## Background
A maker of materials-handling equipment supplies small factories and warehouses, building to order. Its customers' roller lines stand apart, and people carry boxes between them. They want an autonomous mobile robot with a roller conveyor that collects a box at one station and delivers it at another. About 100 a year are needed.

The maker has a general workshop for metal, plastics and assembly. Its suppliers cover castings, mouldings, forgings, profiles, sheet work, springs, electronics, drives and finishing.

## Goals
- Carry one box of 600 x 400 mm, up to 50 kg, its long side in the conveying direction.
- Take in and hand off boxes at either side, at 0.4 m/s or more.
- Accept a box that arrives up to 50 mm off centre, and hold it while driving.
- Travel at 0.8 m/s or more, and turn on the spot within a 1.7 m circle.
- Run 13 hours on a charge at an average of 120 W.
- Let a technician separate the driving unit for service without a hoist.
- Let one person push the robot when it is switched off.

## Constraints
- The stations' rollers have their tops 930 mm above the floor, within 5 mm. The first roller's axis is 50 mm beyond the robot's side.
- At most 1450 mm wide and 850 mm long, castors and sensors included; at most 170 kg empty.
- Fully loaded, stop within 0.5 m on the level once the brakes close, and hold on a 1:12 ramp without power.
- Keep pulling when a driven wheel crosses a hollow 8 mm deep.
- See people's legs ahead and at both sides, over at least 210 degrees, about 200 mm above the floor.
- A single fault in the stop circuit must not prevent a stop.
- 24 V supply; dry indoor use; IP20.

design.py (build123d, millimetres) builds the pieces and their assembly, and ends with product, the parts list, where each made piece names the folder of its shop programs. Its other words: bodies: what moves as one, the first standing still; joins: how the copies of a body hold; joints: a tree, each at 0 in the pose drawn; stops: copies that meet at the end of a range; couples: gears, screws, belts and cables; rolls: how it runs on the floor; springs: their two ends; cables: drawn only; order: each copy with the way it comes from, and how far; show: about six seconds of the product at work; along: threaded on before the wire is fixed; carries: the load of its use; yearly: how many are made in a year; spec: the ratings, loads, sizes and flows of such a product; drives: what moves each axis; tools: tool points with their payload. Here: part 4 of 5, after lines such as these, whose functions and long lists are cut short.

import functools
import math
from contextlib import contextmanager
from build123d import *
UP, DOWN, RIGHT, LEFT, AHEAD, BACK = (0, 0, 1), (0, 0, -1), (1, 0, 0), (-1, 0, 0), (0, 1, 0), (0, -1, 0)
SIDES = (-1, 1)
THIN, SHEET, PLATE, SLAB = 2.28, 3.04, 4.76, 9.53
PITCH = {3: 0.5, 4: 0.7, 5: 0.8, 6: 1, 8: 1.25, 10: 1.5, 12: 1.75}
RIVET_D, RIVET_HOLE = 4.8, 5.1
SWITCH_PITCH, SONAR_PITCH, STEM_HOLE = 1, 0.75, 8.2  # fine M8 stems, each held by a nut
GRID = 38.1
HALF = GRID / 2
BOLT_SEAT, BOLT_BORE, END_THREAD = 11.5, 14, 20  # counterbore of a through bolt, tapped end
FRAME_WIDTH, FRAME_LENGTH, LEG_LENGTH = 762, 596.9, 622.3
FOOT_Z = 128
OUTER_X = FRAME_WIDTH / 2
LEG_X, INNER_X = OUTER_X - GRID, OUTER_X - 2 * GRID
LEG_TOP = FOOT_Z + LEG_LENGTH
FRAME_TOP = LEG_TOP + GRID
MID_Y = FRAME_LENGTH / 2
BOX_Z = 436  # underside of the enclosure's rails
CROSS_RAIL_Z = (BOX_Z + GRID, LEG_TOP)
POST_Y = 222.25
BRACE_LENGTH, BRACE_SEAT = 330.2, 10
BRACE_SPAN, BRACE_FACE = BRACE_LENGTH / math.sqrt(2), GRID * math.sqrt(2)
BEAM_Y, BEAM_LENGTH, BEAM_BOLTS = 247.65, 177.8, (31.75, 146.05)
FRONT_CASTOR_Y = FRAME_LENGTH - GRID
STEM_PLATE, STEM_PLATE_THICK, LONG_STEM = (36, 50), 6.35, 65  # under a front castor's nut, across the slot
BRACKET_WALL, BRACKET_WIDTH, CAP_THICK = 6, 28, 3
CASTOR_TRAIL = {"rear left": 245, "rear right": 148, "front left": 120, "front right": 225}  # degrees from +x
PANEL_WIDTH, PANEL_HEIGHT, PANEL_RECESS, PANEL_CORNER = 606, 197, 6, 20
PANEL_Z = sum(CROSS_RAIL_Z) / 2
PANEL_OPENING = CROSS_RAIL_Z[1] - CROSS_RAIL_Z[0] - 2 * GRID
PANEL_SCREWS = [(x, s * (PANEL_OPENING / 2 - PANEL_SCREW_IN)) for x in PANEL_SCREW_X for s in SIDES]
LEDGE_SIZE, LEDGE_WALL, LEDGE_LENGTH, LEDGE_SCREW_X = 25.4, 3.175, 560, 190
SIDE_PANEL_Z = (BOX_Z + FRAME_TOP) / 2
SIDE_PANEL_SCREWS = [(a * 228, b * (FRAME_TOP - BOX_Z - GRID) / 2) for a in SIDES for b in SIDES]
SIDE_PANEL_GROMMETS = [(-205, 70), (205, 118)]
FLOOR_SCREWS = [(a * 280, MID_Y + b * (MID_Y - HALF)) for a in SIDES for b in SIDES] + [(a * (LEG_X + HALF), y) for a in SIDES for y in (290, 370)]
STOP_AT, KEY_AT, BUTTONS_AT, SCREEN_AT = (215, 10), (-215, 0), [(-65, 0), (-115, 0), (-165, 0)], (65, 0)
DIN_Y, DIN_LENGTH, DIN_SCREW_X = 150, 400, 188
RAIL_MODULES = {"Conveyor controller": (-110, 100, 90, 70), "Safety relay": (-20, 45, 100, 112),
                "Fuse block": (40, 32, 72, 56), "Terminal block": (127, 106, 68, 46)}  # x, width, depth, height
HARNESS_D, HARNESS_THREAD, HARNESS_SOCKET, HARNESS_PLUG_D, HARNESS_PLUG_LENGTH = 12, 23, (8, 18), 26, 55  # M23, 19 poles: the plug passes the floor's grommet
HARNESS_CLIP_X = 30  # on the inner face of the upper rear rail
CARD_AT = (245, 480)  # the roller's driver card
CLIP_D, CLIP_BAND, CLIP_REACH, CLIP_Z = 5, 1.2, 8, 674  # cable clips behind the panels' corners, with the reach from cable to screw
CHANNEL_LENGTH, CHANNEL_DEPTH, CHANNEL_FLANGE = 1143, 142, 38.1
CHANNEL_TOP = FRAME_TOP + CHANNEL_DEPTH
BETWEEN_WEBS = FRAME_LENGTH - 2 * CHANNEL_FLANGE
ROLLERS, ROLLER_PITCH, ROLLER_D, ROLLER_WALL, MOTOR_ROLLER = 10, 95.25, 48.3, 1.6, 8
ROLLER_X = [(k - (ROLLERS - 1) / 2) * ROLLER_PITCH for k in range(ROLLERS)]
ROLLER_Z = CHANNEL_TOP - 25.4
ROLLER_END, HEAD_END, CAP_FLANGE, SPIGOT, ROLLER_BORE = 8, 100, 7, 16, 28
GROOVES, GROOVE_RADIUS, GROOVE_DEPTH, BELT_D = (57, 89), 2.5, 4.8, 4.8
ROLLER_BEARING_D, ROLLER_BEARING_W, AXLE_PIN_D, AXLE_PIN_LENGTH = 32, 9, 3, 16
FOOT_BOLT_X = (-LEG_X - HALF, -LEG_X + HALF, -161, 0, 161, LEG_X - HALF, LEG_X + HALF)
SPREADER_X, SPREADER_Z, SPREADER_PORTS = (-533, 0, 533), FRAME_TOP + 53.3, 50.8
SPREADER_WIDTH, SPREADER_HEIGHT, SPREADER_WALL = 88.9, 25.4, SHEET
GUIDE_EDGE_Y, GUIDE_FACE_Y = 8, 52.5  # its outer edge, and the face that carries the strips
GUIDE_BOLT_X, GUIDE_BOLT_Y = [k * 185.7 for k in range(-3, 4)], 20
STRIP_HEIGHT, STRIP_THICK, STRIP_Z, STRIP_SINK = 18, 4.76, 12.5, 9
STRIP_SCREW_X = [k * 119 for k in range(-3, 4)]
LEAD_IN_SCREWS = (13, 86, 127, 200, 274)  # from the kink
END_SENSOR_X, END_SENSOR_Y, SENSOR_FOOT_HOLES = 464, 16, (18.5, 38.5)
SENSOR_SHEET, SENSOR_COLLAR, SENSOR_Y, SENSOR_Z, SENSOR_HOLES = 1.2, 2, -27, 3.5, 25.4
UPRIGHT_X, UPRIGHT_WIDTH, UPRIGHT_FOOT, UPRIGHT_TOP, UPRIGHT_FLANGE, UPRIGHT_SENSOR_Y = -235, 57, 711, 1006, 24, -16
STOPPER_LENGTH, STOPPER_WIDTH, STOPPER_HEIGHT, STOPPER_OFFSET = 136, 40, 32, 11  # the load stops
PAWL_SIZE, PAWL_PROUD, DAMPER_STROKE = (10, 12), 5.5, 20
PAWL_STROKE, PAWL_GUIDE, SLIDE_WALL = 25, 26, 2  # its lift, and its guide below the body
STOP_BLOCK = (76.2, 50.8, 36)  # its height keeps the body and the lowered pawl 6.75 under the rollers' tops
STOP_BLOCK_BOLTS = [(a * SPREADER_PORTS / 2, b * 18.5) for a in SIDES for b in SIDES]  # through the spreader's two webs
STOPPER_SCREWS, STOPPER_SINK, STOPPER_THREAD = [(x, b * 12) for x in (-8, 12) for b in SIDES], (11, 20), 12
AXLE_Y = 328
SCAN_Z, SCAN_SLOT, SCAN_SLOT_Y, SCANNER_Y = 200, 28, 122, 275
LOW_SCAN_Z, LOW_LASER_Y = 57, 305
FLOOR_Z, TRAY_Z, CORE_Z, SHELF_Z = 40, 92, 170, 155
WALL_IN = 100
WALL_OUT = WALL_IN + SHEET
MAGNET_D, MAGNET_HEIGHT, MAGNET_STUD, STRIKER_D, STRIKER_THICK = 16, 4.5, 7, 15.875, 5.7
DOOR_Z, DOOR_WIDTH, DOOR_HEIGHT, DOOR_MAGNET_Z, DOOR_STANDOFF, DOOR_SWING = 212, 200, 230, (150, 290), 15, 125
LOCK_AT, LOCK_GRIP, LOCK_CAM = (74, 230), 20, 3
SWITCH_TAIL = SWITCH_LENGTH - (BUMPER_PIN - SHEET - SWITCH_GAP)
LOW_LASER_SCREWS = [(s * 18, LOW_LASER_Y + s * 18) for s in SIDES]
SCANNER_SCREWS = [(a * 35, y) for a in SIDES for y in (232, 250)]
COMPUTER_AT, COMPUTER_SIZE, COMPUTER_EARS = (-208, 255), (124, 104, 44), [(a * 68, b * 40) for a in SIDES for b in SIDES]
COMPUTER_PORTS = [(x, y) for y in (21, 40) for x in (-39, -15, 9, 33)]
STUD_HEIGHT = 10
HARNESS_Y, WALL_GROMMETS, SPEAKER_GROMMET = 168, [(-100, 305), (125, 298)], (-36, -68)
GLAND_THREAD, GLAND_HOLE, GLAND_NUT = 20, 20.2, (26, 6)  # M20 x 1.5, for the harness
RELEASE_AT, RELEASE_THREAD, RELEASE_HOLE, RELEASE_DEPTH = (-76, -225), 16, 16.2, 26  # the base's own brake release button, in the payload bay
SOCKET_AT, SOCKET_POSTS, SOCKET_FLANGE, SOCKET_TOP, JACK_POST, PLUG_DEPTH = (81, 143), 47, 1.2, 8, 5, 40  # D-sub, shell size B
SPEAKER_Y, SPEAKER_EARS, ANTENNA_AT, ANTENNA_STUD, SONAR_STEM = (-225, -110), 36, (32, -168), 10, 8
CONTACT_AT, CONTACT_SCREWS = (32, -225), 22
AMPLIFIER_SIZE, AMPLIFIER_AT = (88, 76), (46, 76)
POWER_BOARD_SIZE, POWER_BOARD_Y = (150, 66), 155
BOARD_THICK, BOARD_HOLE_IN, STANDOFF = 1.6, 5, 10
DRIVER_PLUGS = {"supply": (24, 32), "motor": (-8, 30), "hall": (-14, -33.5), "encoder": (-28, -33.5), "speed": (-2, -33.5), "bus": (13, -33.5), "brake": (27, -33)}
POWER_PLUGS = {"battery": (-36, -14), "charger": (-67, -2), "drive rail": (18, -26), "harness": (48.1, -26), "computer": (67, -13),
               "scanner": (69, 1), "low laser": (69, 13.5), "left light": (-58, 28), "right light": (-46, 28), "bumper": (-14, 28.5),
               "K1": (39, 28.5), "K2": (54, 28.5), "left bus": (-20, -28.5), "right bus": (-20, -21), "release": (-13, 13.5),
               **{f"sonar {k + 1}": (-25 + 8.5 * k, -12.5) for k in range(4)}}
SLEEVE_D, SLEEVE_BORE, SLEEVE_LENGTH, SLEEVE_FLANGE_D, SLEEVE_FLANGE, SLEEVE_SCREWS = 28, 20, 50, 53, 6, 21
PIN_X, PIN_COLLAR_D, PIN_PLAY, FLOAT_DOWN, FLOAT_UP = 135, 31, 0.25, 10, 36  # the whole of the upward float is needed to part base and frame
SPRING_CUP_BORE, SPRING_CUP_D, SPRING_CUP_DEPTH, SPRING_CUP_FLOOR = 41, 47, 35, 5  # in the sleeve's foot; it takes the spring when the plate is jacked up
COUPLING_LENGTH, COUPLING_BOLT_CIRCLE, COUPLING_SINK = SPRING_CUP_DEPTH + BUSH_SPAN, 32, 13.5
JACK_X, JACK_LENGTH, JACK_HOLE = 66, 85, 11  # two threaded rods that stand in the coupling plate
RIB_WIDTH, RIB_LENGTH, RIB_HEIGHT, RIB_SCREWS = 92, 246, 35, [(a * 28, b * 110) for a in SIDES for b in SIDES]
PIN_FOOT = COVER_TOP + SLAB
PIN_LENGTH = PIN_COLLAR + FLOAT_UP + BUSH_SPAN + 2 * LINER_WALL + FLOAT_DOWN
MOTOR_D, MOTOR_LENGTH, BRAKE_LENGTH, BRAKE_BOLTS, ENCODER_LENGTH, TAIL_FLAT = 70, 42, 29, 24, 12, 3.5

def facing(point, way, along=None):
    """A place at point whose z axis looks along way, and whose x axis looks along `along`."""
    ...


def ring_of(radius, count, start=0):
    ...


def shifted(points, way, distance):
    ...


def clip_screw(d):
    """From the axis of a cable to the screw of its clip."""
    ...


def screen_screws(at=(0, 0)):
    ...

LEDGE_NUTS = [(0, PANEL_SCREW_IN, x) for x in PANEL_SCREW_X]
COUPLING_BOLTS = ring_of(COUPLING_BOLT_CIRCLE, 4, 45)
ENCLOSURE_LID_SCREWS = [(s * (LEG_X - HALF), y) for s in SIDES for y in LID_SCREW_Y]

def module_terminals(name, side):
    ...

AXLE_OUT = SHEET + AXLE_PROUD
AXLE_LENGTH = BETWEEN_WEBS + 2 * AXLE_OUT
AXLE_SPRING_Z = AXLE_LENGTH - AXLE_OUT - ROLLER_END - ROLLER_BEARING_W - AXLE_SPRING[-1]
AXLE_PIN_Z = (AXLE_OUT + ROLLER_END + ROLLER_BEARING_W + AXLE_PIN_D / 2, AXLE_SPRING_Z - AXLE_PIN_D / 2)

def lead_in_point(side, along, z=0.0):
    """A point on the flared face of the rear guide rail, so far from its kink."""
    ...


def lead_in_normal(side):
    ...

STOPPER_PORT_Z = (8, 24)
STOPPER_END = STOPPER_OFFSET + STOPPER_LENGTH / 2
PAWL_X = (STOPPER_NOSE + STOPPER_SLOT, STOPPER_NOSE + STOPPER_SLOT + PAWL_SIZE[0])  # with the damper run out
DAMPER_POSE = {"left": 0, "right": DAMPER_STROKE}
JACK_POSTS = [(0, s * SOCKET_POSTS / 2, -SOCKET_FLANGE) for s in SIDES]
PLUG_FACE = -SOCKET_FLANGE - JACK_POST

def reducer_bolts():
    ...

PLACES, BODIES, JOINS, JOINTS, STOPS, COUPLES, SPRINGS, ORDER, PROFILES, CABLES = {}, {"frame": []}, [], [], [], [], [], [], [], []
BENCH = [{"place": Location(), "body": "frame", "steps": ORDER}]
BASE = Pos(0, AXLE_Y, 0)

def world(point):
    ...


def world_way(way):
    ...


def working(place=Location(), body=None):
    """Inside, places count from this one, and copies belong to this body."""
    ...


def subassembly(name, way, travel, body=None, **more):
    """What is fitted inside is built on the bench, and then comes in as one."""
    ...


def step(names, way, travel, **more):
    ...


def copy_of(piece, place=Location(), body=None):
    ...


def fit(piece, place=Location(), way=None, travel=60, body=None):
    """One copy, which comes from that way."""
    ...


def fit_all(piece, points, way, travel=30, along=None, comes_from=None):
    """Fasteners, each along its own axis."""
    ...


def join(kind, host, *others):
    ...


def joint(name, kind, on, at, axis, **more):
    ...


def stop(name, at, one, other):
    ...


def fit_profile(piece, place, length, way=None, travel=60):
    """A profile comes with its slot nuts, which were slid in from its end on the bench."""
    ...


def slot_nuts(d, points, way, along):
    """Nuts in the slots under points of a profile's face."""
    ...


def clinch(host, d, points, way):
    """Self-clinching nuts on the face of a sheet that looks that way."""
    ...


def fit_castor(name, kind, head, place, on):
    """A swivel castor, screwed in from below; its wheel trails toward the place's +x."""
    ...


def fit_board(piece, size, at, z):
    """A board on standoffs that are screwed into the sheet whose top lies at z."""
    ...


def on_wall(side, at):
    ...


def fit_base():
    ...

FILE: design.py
# ---- Frame

def fit_corner(point, a, along_a, b, along_b):
    """A gusset between a face that looks along a and one that looks along b; their slots run along_a and along_b."""
    on_a, on_b = Vector(point) + Vector(b) * HALF, Vector(point) + Vector(a) * HALF
    slot_nuts(8, [on_a], a, along_a)
    slot_nuts(8, [on_b], b, along_b)
    fit("Corner bracket", facing(point, a, b), Vector(a) + Vector(b), 20)
    fit_all("Button screw M8x16, thread lock", shifted([on_a], a, BRACKET_WALL), a, 50)
    fit_all("Button screw M8x16, thread lock", shifted([on_b], b, BRACKET_WALL), b, 50)


def fit_side_frame(s, name):
    out, inward, x, outer, inner = (s, 0, 0), (-s, 0, 0), s * LEG_X, s * (LEG_X + HALF), s * (LEG_X - HALF)
    low_top, front = FOOT_Z + GRID, FRAME_LENGTH - GRID
    fit_profile("Leg", facing((x, HALF, FOOT_Z), UP, out), LEG_LENGTH)
    low = fit_profile("Low rail", facing((x, GRID, FOOT_Z + HALF), AHEAD, out), FRAME_LENGTH - GRID, AHEAD)
    for at in (inner, outer):
        fit_corner((at, GRID, low_top), UP, AHEAD, AHEAD, UP)
    fit_profile("Mid post", Pos(outer, POST_Y, low_top), BOX_Z - low_top, UP)
    fit_all("Cap screw M8x45", [(outer, POST_Y, FOOT_Z + BOLT_SEAT)], DOWN, 65)
    fit_corner((outer, POST_Y - HALF, low_top), UP, BACK, BACK, UP)
    fit_profile("Side rail", facing((outer, GRID, BOX_Z + GRID), AHEAD, UP), front - GRID, UP)
    fit_all("Cap screw M8x80", [(outer, POST_Y, BOX_Z + 2 * GRID - BOLT_SEAT)], UP, 100)
    fit_corner((outer, GRID, BOX_Z), DOWN, AHEAD, AHEAD, DOWN)
    foot = Vector(outer, POST_Y + HALF, BOX_Z - BRACE_SPAN + BRACE_FACE / 2)
    head = Vector(outer, POST_Y + HALF + BRACE_SPAN - BRACE_FACE / 2, BOX_Z)
    slot_nuts(8, [foot], AHEAD, UP)
    slot_nuts(8, [head], DOWN, BACK)
    fit("Brace", facing((foot + head) / 2, (0, 1, 1), (0, 1, -1)), out)
    fit_all("Cap screw M8x20, thread lock", shifted([foot], AHEAD, BRACE_SEAT), AHEAD, 50)
    fit_all("Cap screw M8x20, thread lock", shifted([head], DOWN, BRACE_SEAT), DOWN, 50)
    post = fit_profile("Front post", facing((x, FRAME_LENGTH - HALF, BOX_Z), UP, out), LEG_TOP - BOX_Z, AHEAD)
    top = fit_profile("Top rail", facing((x, 0, FRAME_TOP - HALF), AHEAD, out), FRAME_LENGTH, UP)
    for y, way in ((GRID, AHEAD), (front, BACK)):
        fit_corner((x, y, BOX_Z + 3 * HALF), inward, way, way, UP)
        fit_corner((inner, y, LEG_TOP), DOWN, way, way, DOWN)
    bolts = [(inner, BEAM_Y + y, FOOT_Z) for y in BEAM_BOLTS]
    with subassembly(f"{name} guide beam", UP, 30):
        beam = fit_profile("Guide beam", facing((inner, BEAM_Y, low_top + GRID), AHEAD, UP), BEAM_LENGTH)
        slot_nuts(8, shifted(bolts, UP, GRID), DOWN, AHEAD)
        for y, way in ((BEAM_Y, BACK), (BEAM_Y + BEAM_LENGTH, AHEAD)):
            join("press", beam, *fit_all("Grey end cap", [(inner, y, low_top + GRID)], way, along=UP))
    fit_all("Cap screw M8x35", shifted(bolts, UP, BOLT_SEAT), DOWN, 60)
    for y, way in ((0, BACK), (FRAME_LENGTH, AHEAD)):
        join("press", top, *fit_all("End cap", [(x, y, FRAME_TOP - HALF)], way, along=RIGHT))
    join("press", low, *fit_all("End cap", [(x, FRAME_LENGTH, FOOT_Z + HALF)], AHEAD, along=RIGHT))
    join("press", post, *fit_all("End cap", [(x, FRAME_LENGTH - HALF, BOX_Z)], DOWN, along=RIGHT))  # over the post's sawn end
    slot_nuts(8, [(px, y, BOX_Z) for px, y in FLOOR_SCREWS if px == outer], DOWN, AHEAD)
    for end, y, piece in (("rear", HALF, "Frame castor head"), ("front", FRONT_CASTOR_Y, "Frame castor long-stem head")):
        fit_castor(f"{end} {name} frame castor", "Frame", piece, Pos(outer, y, FOOT_Z) * Rot(Z=CASTOR_TRAIL[f"{end} {name}"]), "frame")
    fit("Stem plate", Pos(outer, FRONT_CASTOR_Y, low_top), UP, 40)
    fit_all("Lock nut M12", [(outer, FRONT_CASTOR_Y, low_top + STEM_PLATE_THICK)], UP)


def fit_enclosure_floor():
    under = BOX_Z - PLATE
    fit("Enclosure floor", Pos(0, 0, under))
    for s, name in HANDS:
        with working(Pos(s * PIN_X, AXLE_Y, BOX_Z)):
            fit("Coupling rib", way=UP)
            fit_all("Button screw M5x10, nylon patch", shifted(RIB_SCREWS, UP, SHEET), UP)
        with working(facing((s * PIN_X, AXLE_Y, under - SLEEVE_FLANGE), DOWN, RIGHT)):
            with subassembly(f"{name} coupling sleeve", UP, COUPLING_LENGTH + 10):
                sleeve = fit("Coupling sleeve")
                COUPLING_BUSHES[:] = fit_all("Coupling bush", [(0, 0, -SPRING_CUP_DEPTH)], UP, 60) + fit_all("Coupling bush", [(0, 0, -COUPLING_LENGTH)], DOWN)
                join("press", sleeve, *COUPLING_BUSHES)
            fit_all("Countersunk screw M6x25", COUPLING_BOLTS, UP)
            fit_all("Lock nut M6", shifted(COUPLING_BOLTS, DOWN, SLEEVE_FLANGE + PLATE + SHEET), DOWN)
    fit("Grommet 40x5", Pos(0, AXLE_Y + HARNESS_Y, BOX_Z), UP, 15)
    rail = fit("DIN rail", Pos(0, DIN_Y, BOX_Z), UP)
    fit_all("Button screw M5x6, thread lock", [(s * DIN_SCREW_X, DIN_Y, BOX_Z + 1) for s in SIDES], UP)
    for piece, (x, *_) in RAIL_MODULES.items():
        join("clamp", rail, fit(piece, Pos(x, DIN_Y, BOX_Z), RIGHT, DIN_LENGTH))
    fit_board("Motor driver board", AMPLIFIER_SIZE, CARD_AT, BOX_Z)


def fit_frame():
    cross_rails = [(y, z) for y in (HALF, FRAME_LENGTH - HALF) for z in CROSS_RAIL_Z]
    floor_screws = [(x, y, BOX_Z) for x, y in FLOOR_SCREWS]
    for s, name in HANDS:
        with subassembly(f"{name} side frame", (s, 0, 0), 120):
            fit_side_frame(s, name)
        if s < 0:
            for y, z in cross_rails:
                fit_profile("Cross rail", facing((-INNER_X, y, z), RIGHT, UP), 2 * INNER_X, RIGHT, 30)
            slot_nuts(8, floor_screws[:4], DOWN, RIGHT)
            with subassembly("enclosure floor", None, 0, path=[[0, 0, -5], [800, 0, 0]]):
                fit_enclosure_floor()
        fit_all("Cap screw M8x80", [(s * (OUTER_X - BOLT_SEAT), y, z + k * HALF) for y, z in cross_rails for k in SIDES], (s, 0, 0), 100)
    clip = Vector(HARNESS_CLIP_X, GRID, LEG_TOP - HALF)
    slot_nuts(4, [clip], AHEAD, RIGHT)
    fit_all("Harness clip", shifted([clip], UP, clip_screw(HARNESS_D)), AHEAD, along=DOWN)
    fit_all("Button screw M4x10, nylon patch", shifted([clip], AHEAD, 2 * CLIP_BAND), AHEAD)
    for point in floor_screws:
        fit_all("Washer M8", shifted([point], DOWN, PLATE), DOWN)
        fit_all("Button screw M8x16, thread lock", shifted([point], DOWN, PLATE + 1.6), DOWN)


def fit_operator_controls():
    controls = [("Stop button", STOP_AT), ("Key switch", KEY_AT), *zip(("On button", "Off button", "Brake release button"), BUTTONS_AT)]
    for piece, at in controls:
        fit(piece, Pos(*at, THIN), UP, 30)
    fit_all("Contact block", [at for _, at in controls], UP, comes_from=DOWN)
    fit("Operator screen", Pos(SCREEN_AT), DOWN, 20)
    fit_all("Button screw M3x6", shifted(screen_screws(SCREEN_AT), UP, THIN), UP)


def fit_panels():
    for end, place in ENDS:
        with working(place):  # the end that looks along -y
            face = PANEL_RECESS + THIN
            for s in SIDES:
                z, way = PANEL_Z - s * PANEL_OPENING / 2, (0, 0, s)
                points = [(k * LEDGE_SCREW_X, HALF, z) for k in SIDES]
                slot_nuts(5, points, way, RIGHT)
                with subassembly(f"{end} ledge {len(PLACES.get('Panel ledge', [])) + 1}", way, 20), working(facing((0, face, z), (s, 0, 0), AHEAD)):
                    clinch(fit("Panel ledge"), 5, shifted(LEDGE_NUTS, RIGHT, LEDGE_WALL), RIGHT)
                fit_all("Button screw M5x12", shifted(points, way, LEDGE_WALL), way, 50)
            for s in SIDES if end == "rear" else (1,):  # a clip for each lead that comes in at a corner
                point, inward = (s * INNER_X, HALF, CLIP_Z), (-s, 0, 0)
                slot_nuts(4, [point], inward, UP)
                fit_all("Cable clip", shifted([point], AHEAD, clip_screw(CLIP_D)), inward, along=BACK)
                fit_all("Button screw M4x10, nylon patch", shifted([point], inward, 2 * CLIP_BAND), inward)
            with working(facing((0, face, PANEL_Z), BACK, RIGHT)):
                if end == "rear":
                    fit("Rear panel", way=UP)
                else:
                    with subassembly("operator panel", UP, 80):
                        fit("Operator panel")
                        fit_operator_controls()
                fit_all("Button screw M5x10, nylon patch", shifted(PANEL_SCREWS, UP, THIN), UP)
    for s in SIDES:
        with working(facing((s * OUTER_X, MID_Y, SIDE_PANEL_Z), (s, 0, 0), (0, s, 0))):
            slot_nuts(5, SIDE_PANEL_SCREWS, UP, RIGHT)
            fit("Side panel", way=UP)
            fit_all("Button screw M5x12", shifted(SIDE_PANEL_SCREWS, UP, THIN), UP)
            fit_all("Grommet 16x2", shifted(SIDE_PANEL_GROMMETS, UP, THIN), UP, 15)
    with working(Pos(0, MID_Y, FRAME_TOP)):
        slot_nuts(5, ENCLOSURE_LID_SCREWS, UP, AHEAD)
        fit("Enclosure lid", way=UP)
        fit_all("Button screw M5x12", shifted(ENCLOSURE_LID_SCREWS, UP, THIN), UP)


# ---- Conveyor

def fit_roller_end(piece, place, tube, body):
    with working(place):
        plug = fit(piece, way=DOWN, travel=40, body=body)
        _, outer = step([copy_of("Roller bearing inner ring"), copy_of("Roller bearing outer ring", body=body)], DOWN, 30)
    join("glue", plug, tube)
    join("press", plug, outer)
    return plug


def fit_roller(number):
    """Along z, from the rear channel's web."""
    name = f"roller {number}"
    joint(name, "hinge", "frame", (0, 0, BETWEEN_WEBS / 2), UP)
    if number == MOTOR_ROLLER:
        drive, shell, _ = step([copy_of("Motor roller drive"), copy_of("Motor roller shell", body=name), copy_of("Motor roller cap", body=name)], UP, 30)
        DRIVES.append({"joint": name, "by": [drive, shell], "rated": 2.1, "peak": 9.3, "speed": 1068})
        return shell
    with subassembly(name, UP, 30):
        tube = fit("Roller tube", Pos(0, 0, HEAD_END), body=name)
        head = fit_roller_end("Roller head", Pos(0, 0, ROLLER_END), tube, name)
        with subassembly(f"{name} axle", UP, AXLE_LENGTH + 10), working(Pos(0, 0, -AXLE_OUT)):
            join("press", fit("Roller axle"), *fit_all("Spring pin", [(0, AXLE_PIN_LENGTH / 2, z) for z in AXLE_PIN_Z], AHEAD, along=UP))
            fit("Axle spring", Pos(0, 0, AXLE_SPRING_Z), UP)
        fit_roller_end("Roller cap", facing((0, 0, BETWEEN_WEBS - ROLLER_END), DOWN, RIGHT), tube, name)
    return head


def fit_sensor(hand, place):
    with working(place):
        with subassembly(f"sensor {len(PLACES.get('Photoelectric sensor', [])) + 1}", UP, 40):
            fit("Sensor bracket right" if hand > 0 else "Sensor bracket left")
            fit("Photoelectric sensor", Pos(hand * (SENSOR_SHEET + 5.4), SENSOR_Y, SENSOR_Z), (hand, 0, 0))
            fit_all("Button screw M3x16", [(hand * (SENSOR_SHEET + 10.8), SENSOR_Y + 6, SENSOR_Z + s * SENSOR_HOLES / 2) for s in SIDES], (hand, 0, 0))
        fit_all("Button screw M3x8, nylon patch", [(-hand * d, 0, SENSOR_SHEET) for d in SENSOR_FOOT_HOLES], UP)


def fit_guide(end):
    with subassembly(f"{end} guide", UP, 30):
        fit("Guide rail")
        fit("Guide strip", facing((0, GUIDE_FACE_Y, STRIP_Z), AHEAD, LEFT), AHEAD)
        fit_all("Countersunk screw M4x8, nylon patch", [(x, GUIDE_FACE_Y + STRIP_THICK, STRIP_Z) for x in STRIP_SCREW_X], AHEAD)
        for s, name in HANDS:
            normal = lead_in_normal(s)
            fit(f"Lead-in strip {name}", facing(lead_in_point(s, 0, STRIP_Z), normal, Vector(UP).cross(normal)), normal)
            fit_all("Countersunk screw M4x8, nylon patch", shifted([lead_in_point(s, d, STRIP_Z) for d in LEAD_IN_SCREWS], normal, STRIP_THICK), normal)
    fit_all("Guide screw M6x16", [(x, GUIDE_BOLT_Y, THIN) for x in GUIDE_BOLT_X], UP)
    fit_all("Lock nut M6", [(x, GUIDE_BOLT_Y, -SHEET) for x in GUIDE_BOLT_X], DOWN)
    for s in SIDES:
        fit_sensor(s, Pos(s * END_SENSOR_X, END_SENSOR_Y, THIN))


def fit_load_stop(name, pushed):
    """On the spreader's top, with x away from the rollers. The damper takes 50 kg from roller speed, and the roller's push, with 640 N."""
    damper, back = f"{name} damper", Pos(pushed, 0, 0)
    with subassembly(name, UP, 80):
        fit("Stop bracket")
        with working(Pos(0, 0, STOP_BLOCK[2])):
            body, slide, pawl = parts = [copy_of("Load stop body"), copy_of("Load stop slide", back, damper), copy_of("Load stop pawl", back * Pos(0, 0, PAWL_PROUD), name)]
            parts += [copy_of(piece, facing((STOPPER_END + x, -8, z), RIGHT)) for piece, x in (("Load stop socket", 0), ("Load stop plug", 16)) for z in STOPPER_PORT_Z]
            step(parts, UP, 40)
            joint(damper, "slide", "frame", (sum(PAWL_X) / 2 + pushed, 0, 0), RIGHT, range=[-pushed, DAMPER_STROKE - pushed], holds_by=[body, slide])
            # The pawl is raised before a load comes in, and its self-locking screw keeps it up without power; each lift runs the damper out again
            joint(name, "slide", damper, (sum(PAWL_X) / 2 + pushed, 0, 0), UP, range=[-PAWL_PROUD, PAWL_STROKE - PAWL_PROUD], holds_by=[slide, pawl])
        fit_all("Cap screw M6x25, thread lock", shifted(STOPPER_SCREWS, UP, STOPPER_SINK[1]), DOWN, 50)
    fit_all("Large washer M6", shifted(STOP_BLOCK_BOLTS, DOWN, SPREADER_HEIGHT), DOWN)
    fit_all("Cap screw M6x40, thread lock", shifted(STOP_BLOCK_BOLTS, DOWN, SPREADER_HEIGHT + 1.6), DOWN, 50)
    DRIVES.append({"joint": name, "by": [slide, pawl], "rated": 50, "peak": 100, "speed": 40})
    STOP_LOADS.append({"on": pawl, "newtons": 800, "way": world_way(RIGHT), "at": world((PAWL_X[0] + pushed, 0, STOP_BLOCK[2] + STOPPER_HEIGHT + PAWL_PROUD - 2))})


def fit_conveyor():
    spreader_bolts = [(x + s * SPREADER_PORTS / 2, CHANNEL_FLANGE - SHEET, SPREADER_Z) for x in SPREADER_X for s in SIDES]
    fit("Side channel", Pos(0, 0, FRAME_TOP))
    step([copy_of("Spreader", facing((x, MID_Y, SPREADER_Z), *((BACK, RIGHT) if x <= 0 else (AHEAD, LEFT)))) for x in SPREADER_X], AHEAD, 30)
    fit_all("Spreader screw M8x20, thread lock", spreader_bolts, BACK)
    pulleys = {}
    for number, x in enumerate(ROLLER_X, 1):
        with working(facing((x, CHANNEL_FLANGE, ROLLER_Z), AHEAD, UP)):
            pulleys[number] = fit_roller(number)
    for number, x in enumerate(ROLLER_X[:-1], 1):
        belt = copy_of("Round belt", facing((x, CHANNEL_FLANGE + GROOVES[number % 2], ROLLER_Z), AHEAD, RIGHT))
        step([belt], None, 0, in_place="wound")  # endless, and stretched over the two rollers' free ends as they go in
        driven, driver = (number, number + 1) if number < MOTOR_ROLLER else (number + 1, number)
        COUPLES.append({"follows": f"roller {driven}", "drive": f"roller {driver}", "between": [pulleys[driven], pulleys[driver]], "belt": belt})
    with working(ENDS[1][1]):
        fit("Side channel", Pos(0, 0, FRAME_TOP), BACK, 30)
        fit_all("Spreader screw M8x20, thread lock", spreader_bolts, BACK)
    for s, name in HANDS:
        with working(Pos(s * SPREADER_X[-1], MID_Y, SPREADER_Z + SPREADER_HEIGHT / 2) * Rot(Z=90 - 90 * s)):
            fit_load_stop(f"{name} load stop", DAMPER_POSE[name])
    for end, place in ENDS:
        with working(place * Pos(0, 0, CHANNEL_TOP)):
            fit_guide(end)

def fit_top():
    with subassembly("frame", UP, 500):
        fit_frame()
    with working(BASE, "base"):
        washers = fit_all("Large washer M8", [(s * PIN_X, 0, PIN_FOOT + PIN_LENGTH) for s in SIDES], UP)
        fit_all("Button screw M8x16, thread lock", [(s * PIN_X, 0, PIN_FOOT + PIN_LENGTH + 2) for s in SIDES], UP, 35)
        # To part base and frame, through a side panel: unplug and unclip the harness, free the coupling plate, and run the two jack nuts down until the
        # plate has risen 36. Its underside then hangs at 414; the base, relieved, rises and tips to 408 at most. It stays braked while the frame is
        # rolled off it and on again on its own castors; bare, it is pushed with its own release button held. In use the nuts are parked clear of the float
        with working(body="frame"):
            fit_all("Large washer M8", [(s * JACK_X, 0, BOX_Z) for s in SIDES], UP, 40)
        fit_all("Lock nut M8", [(s * JACK_X, 0, BOX_Z + 2 + FLOAT_DOWN + 1) for s in SIDES], UP)
    stop("base", FLOAT_UP, "Coupling pin-2", COUPLING_BUSHES[0])
    stop("base", -FLOAT_DOWN, washers[1], COUPLING_BUSHES[1])
    fit("Harness plug", Pos(HARNESS_PLUG_AT), UP, 30)
    fit_panels()
    feet = [(x, HALF, FRAME_TOP) for x in FOOT_BOLT_X]
    for _, place in ENDS:
        with working(place):
            slot_nuts(8, feet[2:5], UP, RIGHT)
            slot_nuts(8, feet[:2] + feet[5:], UP, AHEAD)
    with subassembly("conveyor", UP, 30):
        fit_conveyor()
    for (end, place), s in zip(ENDS, (1, -1)):
        with working(place):
            fit_all("Foot screw M8x12, thread lock", shifted(feet, UP, SHEET), UP)
            bolts = [(s * UPRIGHT_X, 0, LEG_TOP + k * HALF) for k in SIDES]
            slot_nuts(8, bolts, BACK, RIGHT)
            fit("Sensor upright", Pos(s * UPRIGHT_X, 0, UPRIGHT_FOOT), BACK)
            fit_all("Washer M8", shifted(bolts, BACK, PLATE), BACK)
            fit_all("Button screw M8x16, thread lock", shifted(bolts, BACK, PLATE + 1.6), BACK)
            fit_sensor(-s, Pos(s * (UPRIGHT_X - UPRIGHT_WIDTH / 2), UPRIGHT_SENSOR_Y, UPRIGHT_TOP))


HANDS = ((-1, "left"), (1, "right"))
ENDS = (("rear", Location()), ("front", Pos(0, FRAME_LENGTH, 0) * Rot(Z=180)))
DRIVES, WHEELS, COUPLING_BUSHES, STOP_LOADS = [], [], [], []
HARNESS_PLUG_AT = Vector(RAIL_MODULES["Terminal block"][0], DIN_Y, BOX_Z + RAIL_MODULES["Terminal block"][3] + HARNESS_SOCKET[0])

# The base floats under the frame: it carries the coupling springs' share of the weight, and the frame's castors carry the rest with the load
joint("base", "slide", "frame", (0, AXLE_Y, BOX_Z), UP, range=[-FLOAT_DOWN, FLOAT_UP], holds_by="load")
with working(BASE, "base"):
    fit_base()
fit_top()


# ============================================================ The product

PROFILE, SHEET_ALUMINIUM, STEEL, STRONG_STEEL = "aluminium 6063-T6", "aluminium 5052-H32", "mild steel S235", "structural steel S355"
ANODISED, BLACK_ANODISED, WHITE, COATED_SCREW = "#b9b5a8 anodised aluminium", "#1d1d1e anodised aluminium", "#f1efea paint", "#b98a85 paint"
BLACK, COVER_WHITE, COVER_GREY = "#161616 plastic", "#efece2 plastic", "#8b8a86 plastic"
FRAME_CASTOR_NAME = "swivel castor 100 x 32, M12 stem, grey rubber, 80 kg"
BASE_CASTOR_NAME = "swivel castor 75 x 25, M10 stem, conductive rubber, 60 kg"
ROLLER_BEARING_NAME = "sealed conveyor ball bearing 32 x 9, 11.1 hexagon bore"
MOTOR_ROLLER_NAME = "motor roller 48.3 mm, brushless 24 V 35 W with Hall encoder and planetary gearbox 25:1, 2.1 N m"
GEARMOTOR_NAME = "brushless motor 24 V 200 W, 0.64 N m, 3000 rpm, Hall sensors, with planetary gearbox 10:1"
BRAKE_NAME = "spring-applied brake 0.32 N m with steel friction plate, 24 V 6 W, bore 8, 56 x 29"  # 220 N at the tyres: it holds 1:12, and neither skids nor tips the frame
ENCODER_NAME = "self-adhesive optical kit encoder, 1000 lines, 5 V, bore 8"
SCANNER_NAME = "safety laser scanner, 240 degree field, two 5 V encoder inputs that switch its fields by speed, 24 V 6 W"
STOPPER_NAME = "damped electric load stop 24 V 12 W, self-locking lead screw actuator, 25 stroke, 50 N, 40 mm/s, position encoder, damper 20 stroke 16 J 800 N, two M12 plugs"
TIE_NAME = "cable tie 2.5 x 100, nylon, 80 N"
GLAND_NAME = "strain relief gland M20 x 1.5 with locknut, for cable of 7 to 13 mm, black nylon"
RELEASE_NAME = "panel push button 16 mm, momentary, flush, two normally open contacts, 24 V 3 A"
LOCK_NAME = "cam lock 19 x 16 with a square drive, keyed alike"
BATTERY_STOP_NAME = "rubber foot with stud 40 x 25, M8 x 23, 72 kg"
CONTACT_NAME = "insulated charging contact 30 V 25 A"


def made(material, finish):
    return {"material": material, "finish": finish}


def bought(name, material, finish, grams, *threads):
    return {"bought": name, "material": material, "finish": finish, "grams": grams, **({"threads": list(threads)} if threads else {})}


def thread(d, start, end, male=False, pitch=None, at=(0, 0)):
    x, y = tuple(at)[:2]
    return {"male": male, "d": d, "pitch": pitch or PITCH[d], "from": [x, y, start], "to": [x, y, end]}


def tapped(d, points, start, end):
    return [thread(d, start, end, at=p) for p in points]


def bracket_threads(hand):
    return [{"male": False, "d": 3, "pitch": PITCH[3], "from": [-hand * SENSOR_COLLAR, SENSOR_Y + 6, z], "to": [hand * SENSOR_SHEET, SENSOR_Y + 6, z]} for z in (SENSOR_Z - SENSOR_HOLES / 2, SENSOR_Z + SENSOR_HOLES / 2)]


def standoff(d, flats, length, depth, grams):
    return bought(f"male-female hexagon standoff M{d} x {length} + {2 * d}, {flats} across flats, brass", "brass", "nickel", grams, thread(d, -1.5 * PITCH[d], -2 * d, male=True), thread(d, length, length - depth))


def blind_rivet(length, grams):
    return {**bought(f"aluminium blind rivet ISO 15977 {RIVET_D} x {length}", "aluminium AlMg3.5", "aluminium", grams), "set": True}


def grommet(hole, panel, grams):
    return {**bought(f"push-in rubber grommet, hole {hole}, panel {panel}", "rubber", "black rubber", grams), "flexible": True}


CONTROL_THREAD = thread(22, -0.5, -13, male=True, pitch=1.5)
PIECES = {
    # Frame
    "Leg": made(PROFILE, ANODISED),
    "Front post": made(PROFILE, ANODISED),
    "Top rail": made(PROFILE, ANODISED),
    "Cross rail": made(PROFILE, ANODISED),
    "Side rail": made(PROFILE, ANODISED),
    "Low rail": made(PROFILE, ANODISED),
    "Guide beam": made(PROFILE, ANODISED),
    "Mid post": made(PROFILE, ANODISED),
    "Brace": made(PROFILE, ANODISED),
    "Stem plate": made(STEEL, "zinc steel"),
    "Corner bracket": bought("die-cast corner gusset for 1.5 inch T-slot profile", "aluminium", ANODISED, 28),
    "End cap": bought("push-in end cap for 1.5 x 3 inch T-slot profile, black", "PA6", BLACK, 10),
    "Grey end cap": bought("push-in end cap for 1.5 x 3 inch T-slot profile, grey", "PA6", "#77776f plastic", 10),
    "Frame castor head": bought(FRAME_CASTOR_NAME, "zinc steel", "zinc steel", 110, thread(12, 0, 25, male=True)),
    "Frame castor long-stem head": bought(FRAME_CASTOR_NAME, "zinc steel", "zinc steel", 145, thread(12, 0, LONG_STEM, male=True)),
    "Frame castor fork": bought(FRAME_CASTOR_NAME, "zinc steel", "zinc steel", 210),
    "Frame castor centre": bought(FRAME_CASTOR_NAME, "PP", "#9a9c9a plastic", 90),
    "Frame castor tyre": bought(FRAME_CASTOR_NAME, "rubber", "#55534f rubber", 125),
    # Enclosure
    "Rear panel": made(SHEET_ALUMINIUM, WHITE),
    "Operator panel": made(SHEET_ALUMINIUM, WHITE),
    "Side panel": made(SHEET_ALUMINIUM, WHITE),
    "Panel ledge": made(PROFILE, "aluminium"),
    "Enclosure floor": made(SHEET_ALUMINIUM, "aluminium"),
    "Enclosure lid": made(SHEET_ALUMINIUM, WHITE),
    "DIN rail": bought("DIN rail 35 x 7.5, 400 long", "zinc steel", "zinc steel", 130),
    "Conveyor controller": bought("compact PLC 24 V 5 W, 16 inputs, 12 outputs, CAN and serial ports, DIN rail clip", "ABS", "dark grey plastic", 420),
    "Safety relay": bought("configurable safety relay 24 V 5 W, three 3 A outputs, inputs for stop button, scanner, bumper, both brake release lines, reset and contactor feedback, DIN rail clip", "PA6", "yellow plastic", 300),
    "Fuse block": bought("four fuse terminals with fast fuses 3 A, 2 A, 1 A and 1 A, DIN rail clip", "PA6", BLACK, 80),
    "Terminal block": bought("interface terminal block with M23 socket, 19 poles, 8 A, DIN rail clip", "PA6", "grey plastic", 210,
                             thread(HARNESS_THREAD, *[RAIL_MODULES["Terminal block"][3] + z for z in HARNESS_SOCKET], male=True, pitch=1)),
    "Harness plug": bought("keyed circular plug M23, 19 poles, 8 A", "zinc die-cast", "nickel", 85, thread(HARNESS_THREAD, 0, HARNESS_SOCKET[1] - HARNESS_SOCKET[0] + 1, pitch=1)),
    "Cable clip": {**bought("nylon P-clip 5 mm, 10 wide, M4, black", "PA6", BLACK, 0.6), "flexible": True},
    "Harness clip": {**bought("nylon P-clip 12 mm, 10 wide, M4, black", "PA6", BLACK, 1), "flexible": True},
    **{piece: {**bought(TIE_NAME, "PA6", BLACK, 0.3), "flexible": True} for piece in ("Coil tie", "Plug tie", "Lead tie", "Stop lead tie")},
    "Stop button": bought("emergency stop button 22 mm, 40 mm head, twist release", "PA6", "red plastic", 28, CONTROL_THREAD),
    "Key switch": bought("key switch operator 22 mm", "zinc", "chrome", 35, CONTROL_THREAD),
    "On button": bought("push button operator 22 mm, green", "PA6", "green plastic", 14, CONTROL_THREAD),
    "Off button": bought("push button operator 22 mm, black", "PA6", BLACK, 14, CONTROL_THREAD),
    "Brake release button": bought("push button operator 22 mm with guard ring, orange", "PA6", "orange plastic", 16, CONTROL_THREAD),
    "Contact block": bought("fixing ring with two contact blocks for 22 mm controls, 24 V 3 A", "PA6", "grey plastic", 32, thread(22, 0, -13, pitch=1.5)),
    "Operator screen": bought("panel display 4.3 inch, 24 V 3 W", "ABS", BLACK, 210, *tapped(3, screen_screws(), 0, -8)),
    # Conveyor
    "Side channel": made(STEEL, WHITE),
    "Spreader": made(PROFILE, WHITE),
    "Roller tube": made(STEEL, "zinc steel"),
    "Roller head": made("aluminium 6061-T6", "aluminium"),
    "Roller cap": made("aluminium 6061-T6", BLACK_ANODISED),
    "Roller axle": made("free-cutting steel 11SMnPb30", "blackened steel"),
    "Axle spring": made("spring steel", "steel"),
    "Spring pin": {**bought("slotted spring pin ISO 8752 3 x 16, heavy duty, 6.32 kN", "spring steel", "blackened steel", 0.53), "flexible": True},
    "Roller bearing inner ring": bought(ROLLER_BEARING_NAME, "bearing steel 100Cr6", "blackened steel", 20),
    "Roller bearing outer ring": bought(ROLLER_BEARING_NAME, "bearing steel 100Cr6", "steel", 24),
    "Motor roller drive": bought(MOTOR_ROLLER_NAME, "steel", "blackened steel", 1150),
    "Motor roller shell": bought(MOTOR_ROLLER_NAME, "zinc steel", "zinc steel", 1050),
    "Motor roller cap": bought(MOTOR_ROLLER_NAME, "PA6", BLACK, 50),
    "Round belt": bought("round drive belt 4.8 mm, endless, 285 long", "TPU", "black rubber", 6),
    "Guide rail": made(SHEET_ALUMINIUM, WHITE),
    "Guide strip": made("acetal (POM)", BLACK),
    "Lead-in strip left": made("acetal (POM)", BLACK),
    "Lead-in strip right": made("acetal (POM)", BLACK),
    "Sensor upright": made(STRONG_STEEL, WHITE),
    "Sensor bracket left": bought("mounting bracket for photoelectric sensors, left hand", "stainless steel 304", "stainless steel", 22, *bracket_threads(-1)),
    "Sensor bracket right": bought("mounting bracket for photoelectric sensors, right hand", "stainless steel 304", "stainless steel", 22, *bracket_threads(1)),
    "Photoelectric sensor": bought("through-beam photoelectric sensor 24 V 20 mA", "PBT", BLACK, 12),
    "Stop bracket": made("aluminium 6061-T6", "aluminium"),
    "Load stop body": bought(STOPPER_NAME, "aluminium", BLACK_ANODISED, 460, *tapped(6, STOPPER_SCREWS, 0, STOPPER_THREAD)),
    "Load stop slide": bought(STOPPER_NAME, "steel", "steel", 38),
    "Load stop pawl": bought(STOPPER_NAME, "steel", "#6b6d68 paint", 55),
    "Load stop socket": bought(STOPPER_NAME, "brass", "nickel", 9),
    "Load stop plug": bought(STOPPER_NAME, "PVC", BLACK, 4),
    # Base: covers
    "Sonar band": made("ABS", COVER_WHITE),
    "Door skin": made("ABS", COVER_WHITE),
    "Corner cover left": made("ABS", COVER_WHITE),
    "Corner cover right": made("ABS", COVER_WHITE),
    "Side cover left": made("ABS", COVER_GREY),
    "Side cover right": made("ABS", COVER_GREY),
    "Front cover": made("ABS", COVER_WHITE),
    "Bumper shell": made("ABS", COVER_WHITE),
    "Rear skirt": made("ABS", BLACK),
    "Side skirt": made("ABS", BLACK),
    "Front skirt": made("ABS", BLACK),
    "Top cover": made("ABS", BLACK),
    "Light disc lens": made("acrylic", "#a3adb8 plastic"),
    "Light disc board": made("FR4", "green"),
    "Cover bracket": made(STEEL, "blackened steel"),
    "Cover post": made(STEEL, "blackened steel"),
    "Pot magnet": bought("neodymium pot magnet 16 x 4.5 with stud M4 x 7, 60 N", "steel", "nickel", 7.5, thread(4, 0, -MAGNET_STUD, male=True)),
    "Striker": made(STEEL, "zinc steel"),
    "Striker cup": made("free-cutting steel 11SMnPb30", "zinc steel"),
    # Base: chassis
    "Chassis floor": made(SHEET_ALUMINIUM, "aluminium"),
    "Chassis wall left": made(SHEET_ALUMINIUM, "aluminium"),
    "Chassis wall right": made(SHEET_ALUMINIUM, "aluminium"),
    "Battery tray": made(SHEET_ALUMINIUM, "aluminium"),
    "Core tray": made(SHEET_ALUMINIUM, "aluminium"),
    "Bulkhead": made(SHEET_ALUMINIUM, BLACK_ANODISED),
    "Nose plate": made(SHEET_ALUMINIUM, "aluminium"),
    "Deck": made(SHEET_ALUMINIUM, BLACK_ANODISED),
    "Deck hatch": made(SHEET_ALUMINIUM, BLACK_ANODISED),
    "Sonar bar": made(STEEL, "blackened steel"),
    "Load bar": made(PROFILE, BLACK_ANODISED),
    "Battery door": made(SHEET_ALUMINIUM, BLACK_ANODISED),
    "Door hinge fixed leaf": bought("corner hinge 100 mm", "stainless steel 304", "stainless steel", 60),
    "Door hinge moving leaf": bought("corner hinge 100 mm", "stainless steel 304", "stainless steel", 50),
    "Door lock barrel": bought(LOCK_NAME, "zinc die-cast", "chrome", 18, thread(19, 0, -16, male=True, pitch=1)),
    "Door lock plug": bought(LOCK_NAME, "zinc die-cast", "zinc steel", 14, thread(4, 0.2 - LOCK_GRIP - LOCK_CAM, 8 - LOCK_GRIP)),
    "Door lock cam": bought("straight cam 35 x 3 for a cam lock", "zinc steel", "zinc steel", 14),
    "Door lock nut": bought("nut M19 x 1 for a cam lock", "zinc steel", "zinc steel", 3, thread(19, 0, 3, pitch=1)),
    "Door standoff": standoff(4, 7, DOOR_STANDOFF, 8, 5.41),
    "Battery stop stud": bought(BATTERY_STOP_NAME, "zinc steel", "zinc steel", 25.4, thread(8, 0, 23, male=True)),
    "Battery stop pad": bought(BATTERY_STOP_NAME, "rubber", "black rubber", 29.4),
    "Bumper bar": made(STRONG_STEEL, "zinc steel"),
    "Bumper spring": made("spring steel", "steel"),
    "Shoulder screw": bought("shoulder screw 8 x 30, M6, ISO 7379, 12.9", "alloy steel 12.9", "blackened steel", 19, thread(6, -2.6, -11, male=True)),
    "Bumper switch": bought("inductive proximity switch M8 with nut, normally closed, 4 mm range, 24 V 10 mA", "brass", "nickel", 14, thread(8, 0, -SWITCH_TAIL, male=True, pitch=SWITCH_PITCH)),
    "Castor bracket": made(SHEET_ALUMINIUM, "aluminium"),
    "Guide sleeve": made("acetal (POM)", BLACK),
    "Castor plunger": made("aluminium 6061-T6", "aluminium"),
    "Castor spring": made("spring steel", "steel"),
    "Base castor head": bought(BASE_CASTOR_NAME, "zinc steel", "zinc steel", 65, thread(10, 0, 25, male=True)),
    "Base castor fork": bought(BASE_CASTOR_NAME, "zinc steel", "zinc steel", 115),
    "Base castor centre": bought(BASE_CASTOR_NAME, "PP", "grey plastic", 40),
    "Base castor tyre": bought(BASE_CASTOR_NAME, "rubber", "black rubber", 60),
    "Coupling plate": made("aluminium 6061-T6", BLACK_ANODISED),
    "Coupling pin": made("steel C45", "blackened steel"),
    "Coupling sleeve": made("aluminium 6061-T6", "aluminium"),
    "Coupling rib": made(SHEET_ALUMINIUM, "aluminium"),
    "Jack rod, thread lock": {"bought": f"ROD M8x{JACK_LENGTH}"},
    "Coupling spring": made("spring steel", "steel"),
    "Coupling bush": bought("flanged composite bush 20 x 23 x 16.5, flange 30", "mild steel strip with sintered bronze and PTFE lining", "tin-plated steel", 15.8),
    # Base: electrics
    "Battery": bought("LiFePO4 battery 24 V 72 Ah with protection board, fuse and thermistor", "ABS", BLACK, 19000),
    "Safety scanner": bought(SCANNER_NAME, "aluminium", BLACK, 1050, *tapped(5, [(x, y - SCANNER_Y) for x, y in SCANNER_SCREWS], 0, -10)),
    "Safety scanner window": bought(SCANNER_NAME, "PC", "#1c1416 plastic", 150),
    "Low laser scanner": bought("2D laser scanner with Ethernet, 126 degree field, 24 V 3 W", "PC", BLACK, 130, *tapped(4, [(x, y - LOW_LASER_Y) for x, y in LOW_LASER_SCREWS], 0, -8)),
    "Navigation computer": bought("fanless computer with gyroscope, Wi-Fi, CAN and two Ethernet ports, 24 V 20 W", "aluminium", BLACK_ANODISED, 900),
    "Stop contactor": bought("DC contactor 80 A, coil 24 V 7 W, with mirror contact", "PA6", BLACK, 210),
    "Drive fuse block": bought("blade fuse block 100 A with cover and a minus bus with three return terminals, fuses 15 A, 15 A and 10 A", "PA6", BLACK, 120),
    "Base release button": bought(RELEASE_NAME, "stainless steel 304", "stainless steel", 16, thread(RELEASE_THREAD, 0, -15, male=True, pitch=1)),
    "Base release nut": bought(RELEASE_NAME, "brass", "nickel", 2.4, thread(RELEASE_THREAD, 0, 3, pitch=1)),
    "Harness gland": bought(GLAND_NAME, "PA6", BLACK, 12.8, thread(GLAND_THREAD, 0, -8, male=True, pitch=1.5)),
    "Harness gland nut": bought(GLAND_NAME, "PA6", BLACK, 2, thread(GLAND_THREAD, 0, GLAND_NUT[1], pitch=1.5)),
    "Sonar transducer": bought("ultrasonic transducer 40 kHz, 12 V, M8 stem", "ABS", BLACK, 9, thread(8, 0, -SONAR_STEM, male=True, pitch=SONAR_PITCH)),
    "Speaker": bought("boxed speaker 56 mm, 8 ohm 3 W", "ABS", BLACK, 70),
    "Antenna": bought("stub antenna 2.4 and 5 GHz, M6 stud", "ABS", BLACK, 12, thread(6, 0, -ANTENNA_STUD, male=True)),
    "Charging contact holder": bought(CONTACT_NAME, "PA6", BLACK, 15, *tapped(4, [(0, s * CONTACT_SCREWS) for s in SIDES], 0, -7)),
    "Charging contact plate": bought(CONTACT_NAME, "copper", "nickel", 22),
    "Motor driver board": made("FR4", "green"),
    "Power board": made("FR4", "green"),
    "Board standoff": standoff(3, 5.5, STANDOFF, 6, 2.23),
    "Module socket": bought("D-sub panel socket 13W3, three 30 A and ten signal contacts", "zinc steel", "nickel", 16),
    "Module plug": bought("D-sub plug 13W3 with hood and jack screws, three 30 A and ten signal contacts", "ABS", BLACK, 38, *[thread(3, PLUG_FACE, PLUG_FACE + 3, male=True, at=p) for p in JACK_POSTS]),
    "Jack post": standoff(3, 5.5, JACK_POST, 3.5, 1.23),
    # Drive modules
    "Drive mount left": made(STEEL, "zinc steel"),
    "Drive mount right": made(STEEL, "zinc steel"),
    "Gear housing": made("aluminium 6061-T6", "aluminium"),
    "Gear lid": made("aluminium 6061-T6", "aluminium"),
    "Wheel axle": made("steel C45", "steel"),
    "Wheel spacer": made("steel C45", "steel"),
    "Wheel gear": made("case-hardening steel 16MnCr5", "steel"),
    "Pinion": made("case-hardening steel 16MnCr5", "steel"),
    "Wheel rim": made("aluminium 6061-T6", "aluminium"),
    "Drive tyre": made("rubber NR", "#4a4a4a rubber"),
    "Guide rod": made("steel C45", "steel"),
    "Wheel spring": made("spring steel", "steel"),
    "Buffer ring": made("rubber", "black rubber"),
    "Droop ring": made("rubber", "black rubber"),
    "Rod circlip": bought("shaft circlip DIN 471 16 x 1, groove 15.2 x 1.1", "spring steel", "blackened steel", 0.756),
    "Rod shim": bought("shim ring 8 x 14 x 1, steel, DIN 988", "steel strip, cold rolled", "steel", 0.814),
    "Slide bush": bought("flanged sintered bronze bush 16 x 22 x 25, flange 28 x 3", "sintered bronze", "bronze", 34),
    "Bearing 6004 inner ring": {"bought": "BEARING 6004"},
    "Bearing 6004 outer ring": {"bought": "BEARING 6004"},
    "Bearing 6002 inner ring": {"bought": "BEARING 6002"},
    "Bearing 6002 outer ring": {"bought": "BEARING 6002"},
    "Shaft seal": bought("rotary shaft seal 25 x 40 x 7, type A, nbr", "rubber", "black rubber", 12),
    "Gear key": bought("parallel key DIN6885 A 6 x 6 x 14, steel C45", "steel C45", "steel", 3.6),
    "Wheel key": bought("parallel key DIN6885 A 6 x 6 x 20, steel C45", "steel C45", "steel", 5.3),
    "Dowel pin": {"bought": "ISO2338 4x16"},
    "Reducer case": bought(GEARMOTOR_NAME, "steel", "steel", 480, *tapped(5, reducer_bolts(), 0, -11)),
    "Reducer output": bought(GEARMOTOR_NAME, "steel", "steel", 170),
    "Reducer sun": bought(GEARMOTOR_NAME, "steel", "steel", 13),
    "Wheel motor stator": bought(GEARMOTOR_NAME, "aluminium", BLACK_ANODISED, 640, *tapped(3, ring_of(BRAKE_BOLTS, 3, 90), -MOTOR_LENGTH, 8 - MOTOR_LENGTH)),
    "Wheel motor rotor": bought(GEARMOTOR_NAME, "steel", "nickel", 300),
    "Brake body": bought(BRAKE_NAME, "mild steel S235", "zinc steel", 280),
    "Brake friction plate": bought(BRAKE_NAME, "steel C45", "steel", 35),
    "Brake disc": bought(BRAKE_NAME, "steel", "blackened steel", 25),
    "Encoder case": bought(ENCODER_NAME, "PC", BLACK, 14),
    "Encoder disc": bought(ENCODER_NAME, "aluminium", "aluminium", 3),
    # Fasteners
    "Slot nut M8": bought("T-slot nut for profile, slot 8, M8, drop-in with ball, steel", "mild steel", "zinc steel", 12.6, thread(8, 1.2, -6.4)),
    "Slot nut M5": bought("T-slot nut for profile, slot 8, M5, drop-in with ball, steel", "mild steel", "zinc steel", 14.3, thread(5, 1.2, -6.4)),
    "Slot nut M4": bought("T-slot nut for profile, slot 8, M4, drop-in with ball, steel", "mild steel", "zinc steel", 14.7, thread(4, 1.2, -6.4)),
    "Cap screw M8x80": {"bought": "ISO4762 M8x80"},
    "Cap screw M8x45": {"bought": "ISO4762 M8x45"},
    "Cap screw M8x35": {"bought": "ISO4762 M8x35"},
    "Cap screw M8x20, thread lock": {"bought": "ISO4762 M8x20"},
    "Foot screw M8x12, thread lock": {"bought": "ISO4762 M8x12", "finish": COATED_SCREW},
    "Guide screw M6x16": {"bought": "ISO4762 M6x16", "finish": COATED_SCREW},
    "Cap screw M6x40, thread lock": {"bought": "ISO4762 M6x40"},
    "Cap screw M6x25, thread lock": {"bought": "ISO4762 M6x25"},
    "Cap screw M6x16, thread lock": {"bought": "ISO4762 M6x16"},
    "Cap screw M5x25, thread lock": {"bought": "ISO4762 M5x25"},
    "Cap screw M5x16, thread lock": {"bought": "ISO4762 M5x16"},
    "Cap screw M5x12, thread lock": {"bought": "ISO4762 M5x12"},
    "Cap screw M3x35, thread lock": {"bought": "ISO4762 M3x35"},
    "Spreader screw M8x20, thread lock": {"bought": "ISO7380 M8x20", "finish": "zinc steel"},
    "Button screw M8x16, thread lock": {"bought": "ISO7380 M8x16", "finish": "zinc steel"},
    "Button screw M8x12, thread lock": {"bought": "ISO7380 M8x12", "finish": "zinc steel"},
    "Button screw M5x12": {"bought": "ISO7380 M5x12", "finish": "zinc steel"},
    "Button screw M5x10, nylon patch": {"bought": "ISO7380 M5x10", "finish": "zinc steel"},
    "Button screw M5x6, thread lock": {"bought": "ISO7380 M5x6", "finish": "zinc steel"},
    "Button screw M4x10, nylon patch": {"bought": "ISO7380 M4x10", "finish": "zinc steel"},
    "Button screw M4x8, nylon patch": {"bought": "ISO7380 M4x8", "finish": "zinc steel"},
    "Skirt screw M4x8, nylon patch": {"bought": "ISO7380 M4x8", "finish": "blackened steel"},
    "Button screw M3x16": {"bought": "ISO7380 M3x16", "finish": "zinc steel"},
    "Button screw M3x8, nylon patch": {"bought": "ISO7380 M3x8", "finish": "zinc steel"},
    "Button screw M3x6": {"bought": "ISO7380 M3x6", "finish": "zinc steel"},
    "Countersunk screw M8x25, thread lock": {"bought": "ISO10642 M8x25"},
    "Countersunk screw M6x25": {"bought": "ISO10642 M6x25"},
    "Countersunk screw M4x8, nylon patch": {"bought": "ISO10642 M4x8", "finish": "zinc steel"},
    "Lock nut M12": {"bought": "ISO7040 M12"},
    "Lock nut M8": {"bought": "ISO7040 M8"},
    "Lock nut M6": {"bought": "ISO7040 M6"},
    "Nut M8": {"bought": "ISO4032 M8"},
    "Nut M6, thread lock": {"bought": "ISO4032 M6"},
    "Thin nut M8x1": {"bought": "ISO4035 M8x1"},
    "Thin nut M8x0.75": {"bought": "ISO4035 M8x0.75"},
    "Thin nut M6": {"bought": "ISO4035 M6"},
    "Washer M8": {"bought": "ISO7089 M8"},
    "Washer M6": {"bought": "ISO7089 M6"},
    "Large washer M8": bought("large or penny washer ISO7093 M8, 24 x 2, zinc steel", "mild steel", "zinc steel", 6.2),
    "Large washer M6": bought("large or penny washer ISO7093 M6, 18 x 1.6, zinc steel", "mild steel", "zinc steel", 2.79),
    "Clinch stud": {"bought": "STUD M6x16"},
    "Clinch nut M6": {"bought": "CLINCH M6"},
    "Clinch nut M5": {"bought": "CLINCH M5"},
    "Clinch nut M4": {"bought": "CLINCH M4"},
    "Blind rivet 4.8x10": blind_rivet(10, 1.3),
    "Blind rivet 4.8x12": blind_rivet(12, 1.4),
    "Blind rivet 4.8x16": blind_rivet(16, 1.7),
    "Grommet 10x5": grommet(10, 5, 0.9),
    "Grommet 16x2": grommet(16, 2, 1.5),
    "Grommet 16x3": grommet(16, 3, 1.6),
    "Grommet 40x3": grommet(40, 3, 6),
    "Grommet 40x5": grommet(40, 5, 7),
}
for piece_name, entry in PIECES.items():
    if "bought" not in entry:
        entry["folder"] = piece_name.lower().replace(" ", "_").replace("-", "_")

# Supply rails
#   Battery, 24 V 72 Ah, 34 A rated and 68 A for a second: two 10 mm2 leads, to the stud of contactor K1 and to the fuse block's minus bus.
#   Drive rail, 24 V, 23 A rated and 57 A for a second: through the 80 A contactors K1 and K2 in series to the fuse block. It has 15 A for each
#     wheel's driver (10 A rated, 24 A for a second), and 10 A for the roller's (2.8 A rated, 9 A to start) by the power board and two harness cores.
#     Each of the three outlets is a red and a black 6 mm2 lead; the black ones come back to the minus bus.
#   Power board, 24 V 11 A: 6 mm2 leads from K1's stud and the minus bus; the charging contacts join them through relay K3 (25 A).
#     The dock also feeds the board's logic, through a 1 A fuse and a diode, so that K3 closes on a robot that is off or flat.
#   Behind its main switch, which the On button latches and the Off button lets go (as the board does at a tenth of the charge), and never cut by a stop:
#     computer and both scanners 5 A; lights, bumper, sonar and the wheel drivers' logic 1 A; top module 7.5 A, a slow blade fuse in a holder under the hatch.
#     The top module's own fast fuses blow first: safety relay and stop channels 3 A, load stops 2 A, controller with screen and light barriers 1 A, brake release 1 A.
# The stop circuit
#   The safety relay reads the stop button, the scanner's two outputs and both bumper switches. Its channels STOP_1 and STOP_2 go to every driver.
#   STOP_1 feeds K1's coil, the drivers' gate supply and the brake coils; STOP_2 feeds K2's coil and holds a transistor in each brake's return.
#   So either channel alone cuts the drive rail and closes the brakes, at any speed and with no controller taking part.
#   Its third output, two contacts in series, is the only supply of the load stops' motors: in a stop each pawl stays where it is, on its self-locking screw.
#   The relay turns on only while both contactors' mirror contacts are closed; after the stop button or the bumper, only on the On button's second contact.
#   With both channels on, the power board fills the three drivers' capacitors through a wire-wound resistor, for a second at most, and then lets K2 close.
#   The scanner reads both wheel encoders and picks its field by speed and direction; at a creep and at rest the field lies inside the frame's
#   width, so that the robot docks, runs its rollers and backs away.
# The brake release
#   It takes two lines, each from a contact of its own: RELEASE_1 feeds the coils, RELEASE_2 closes their returns. Neither alone lifts a brake in a stop.
#   The safety relay and every driver read both; while either is live no drive is enabled, so a stuck contact or a short shows at once.
#   The guarded button on the operator panel is live only with the key switch at service. The base has a button of its own in the payload bay,
#   fed from the battery through a 1 A fuse, which works with the robot off and the harness unplugged.
# What drives or reads each part
#   Wheel motors, their Hall sensors, encoders and brakes: the wheel's driver board, through one plug under the core tray.
#   Motor roller: the third driver board; its lead carries phases and Hall signals.
#   On, Off and release buttons: the terminal block and the harness. Key switch, screen and light barriers: the conveyor controller.
#   Load stops: the upper plug is the motor's supply, from the safety relay; the lower one has command and position, from the conveyor controller.
#   Bumper switches, light discs, the base's release button and the sonar's two senders and two receivers: the power board.
#   Data of both scanners and of the battery, speakers and antennas: the computer.
BLACK_LEAD, GREY_LEAD, RED_LEAD, BLUE_LEAD = "black rubber", "#b9b4a8 rubber", "red rubber", "blue rubber"


def run(*corners, body=None):
    """A stretch of a cable's way that is fixed to one body."""
    return body or BENCH[-1]["body"], [Vector(world(p)) for p in corners]


def lay(d, finish, *runs, radius=None):
    """Rounds the corners of each run; from one run to the next the cable hangs free."""
    through = []
    for body, corners in runs:
        legs = [b - a for a, b in zip(corners, corners[1:])]
        ways = [leg.normalized() for leg in legs]
        shares = [0] + [math.tan(math.radians(a.get_angle(b)) / 2) for a, b in zip(ways, ways[1:])] + [0]
        room = [leg.length / max(a + b, 1e-6) for leg, a, b in zip(legs, shares, shares[1:])]
        points = [(corners[0], ways[0])]
        for k in range(1, len(legs)):
            r, before, after = min(radius or 4.5 * d, room[k - 1], room[k]), ways[k - 1], ways[k]
            middle = corners[k] + (after - before).normalized() * r * (math.hypot(1, shares[k]) - 1) if shares[k] > 0.4 else None
            points += [(corners[k] - before * r * shares[k], before), (middle, before + after), (corners[k] + after * r * shares[k], after)]
        points = [p for p in points if p[0] is not None] + [(corners[-1], ways[-1])]
        apart = [p for p, following in zip(points, points[1:]) if (following[0] - p[0]).length > 1] + points[-1:]
        through += [[body, [round(v, 2) for v in p], [round(v, 4) for v in way.normalized()]] for p, way in apart]
    CABLES.append({"d": d, "finish": finish, "through": through})


def rising(point, z):
    """Straight up from a plug or terminal to the height z."""
    x, y, start = point
    return [(x, y, start), (x, y, z)]


def falling(z, point):
    return rising(point, z)[::-1]


def plug(plugs, name, board_at, floor, aside=(0, 0)):
    return Vector(*board_at, floor + STANDOFF + BOARD_THICK + 1) + Vector(plugs[name]) + Vector(aside)


def power_plug(name, aside=(0, 0)):
    return plug(POWER_PLUGS, name, (0, POWER_BOARD_Y), CORE_Z + SHEET, aside)


def card_plug(name, aside=(0, 0)):
    return plug(DRIVER_PLUGS, name, CARD_AT, BOX_Z, aside)


def wall_point(side, at, point):
    """A point of a device on a wall."""
    return (on_wall(side, at) * Pos(Vector(point))).position


def wall_hole(side, k, aside):
    """Through a wall's grommet, from the inside outward."""
    y, z = Vector(WALL_GROMMETS[k]).X + aside[0], Vector(WALL_GROMMETS[k]).Y + aside[1]
    return [(side * x, y, z) for x in (WALL_IN - 10, WALL_OUT + 8)]


def to_computer(k, start_y):
    """Rearward over the left drive module, to one of the computer's sockets."""
    port = wall_point(-1, COMPUTER_AT, (*COMPUTER_PORTS[k], COMPUTER_SIZE[2] - 6))
    lane = -164 - 6 * (k % 4)
    return [(lane, start_y, port.Z), (lane, port.Y, port.Z), port]


def stud(at, size, place):
    return wall_point(1, at, (place[0], size[1] / 2 + STUD_HEIGHT, place[1]))


def terminal(name, side, k):
    return Vector(RAIL_MODULES[name][0], DIN_Y, BOX_Z - 3) + module_terminals(name, side)[k]
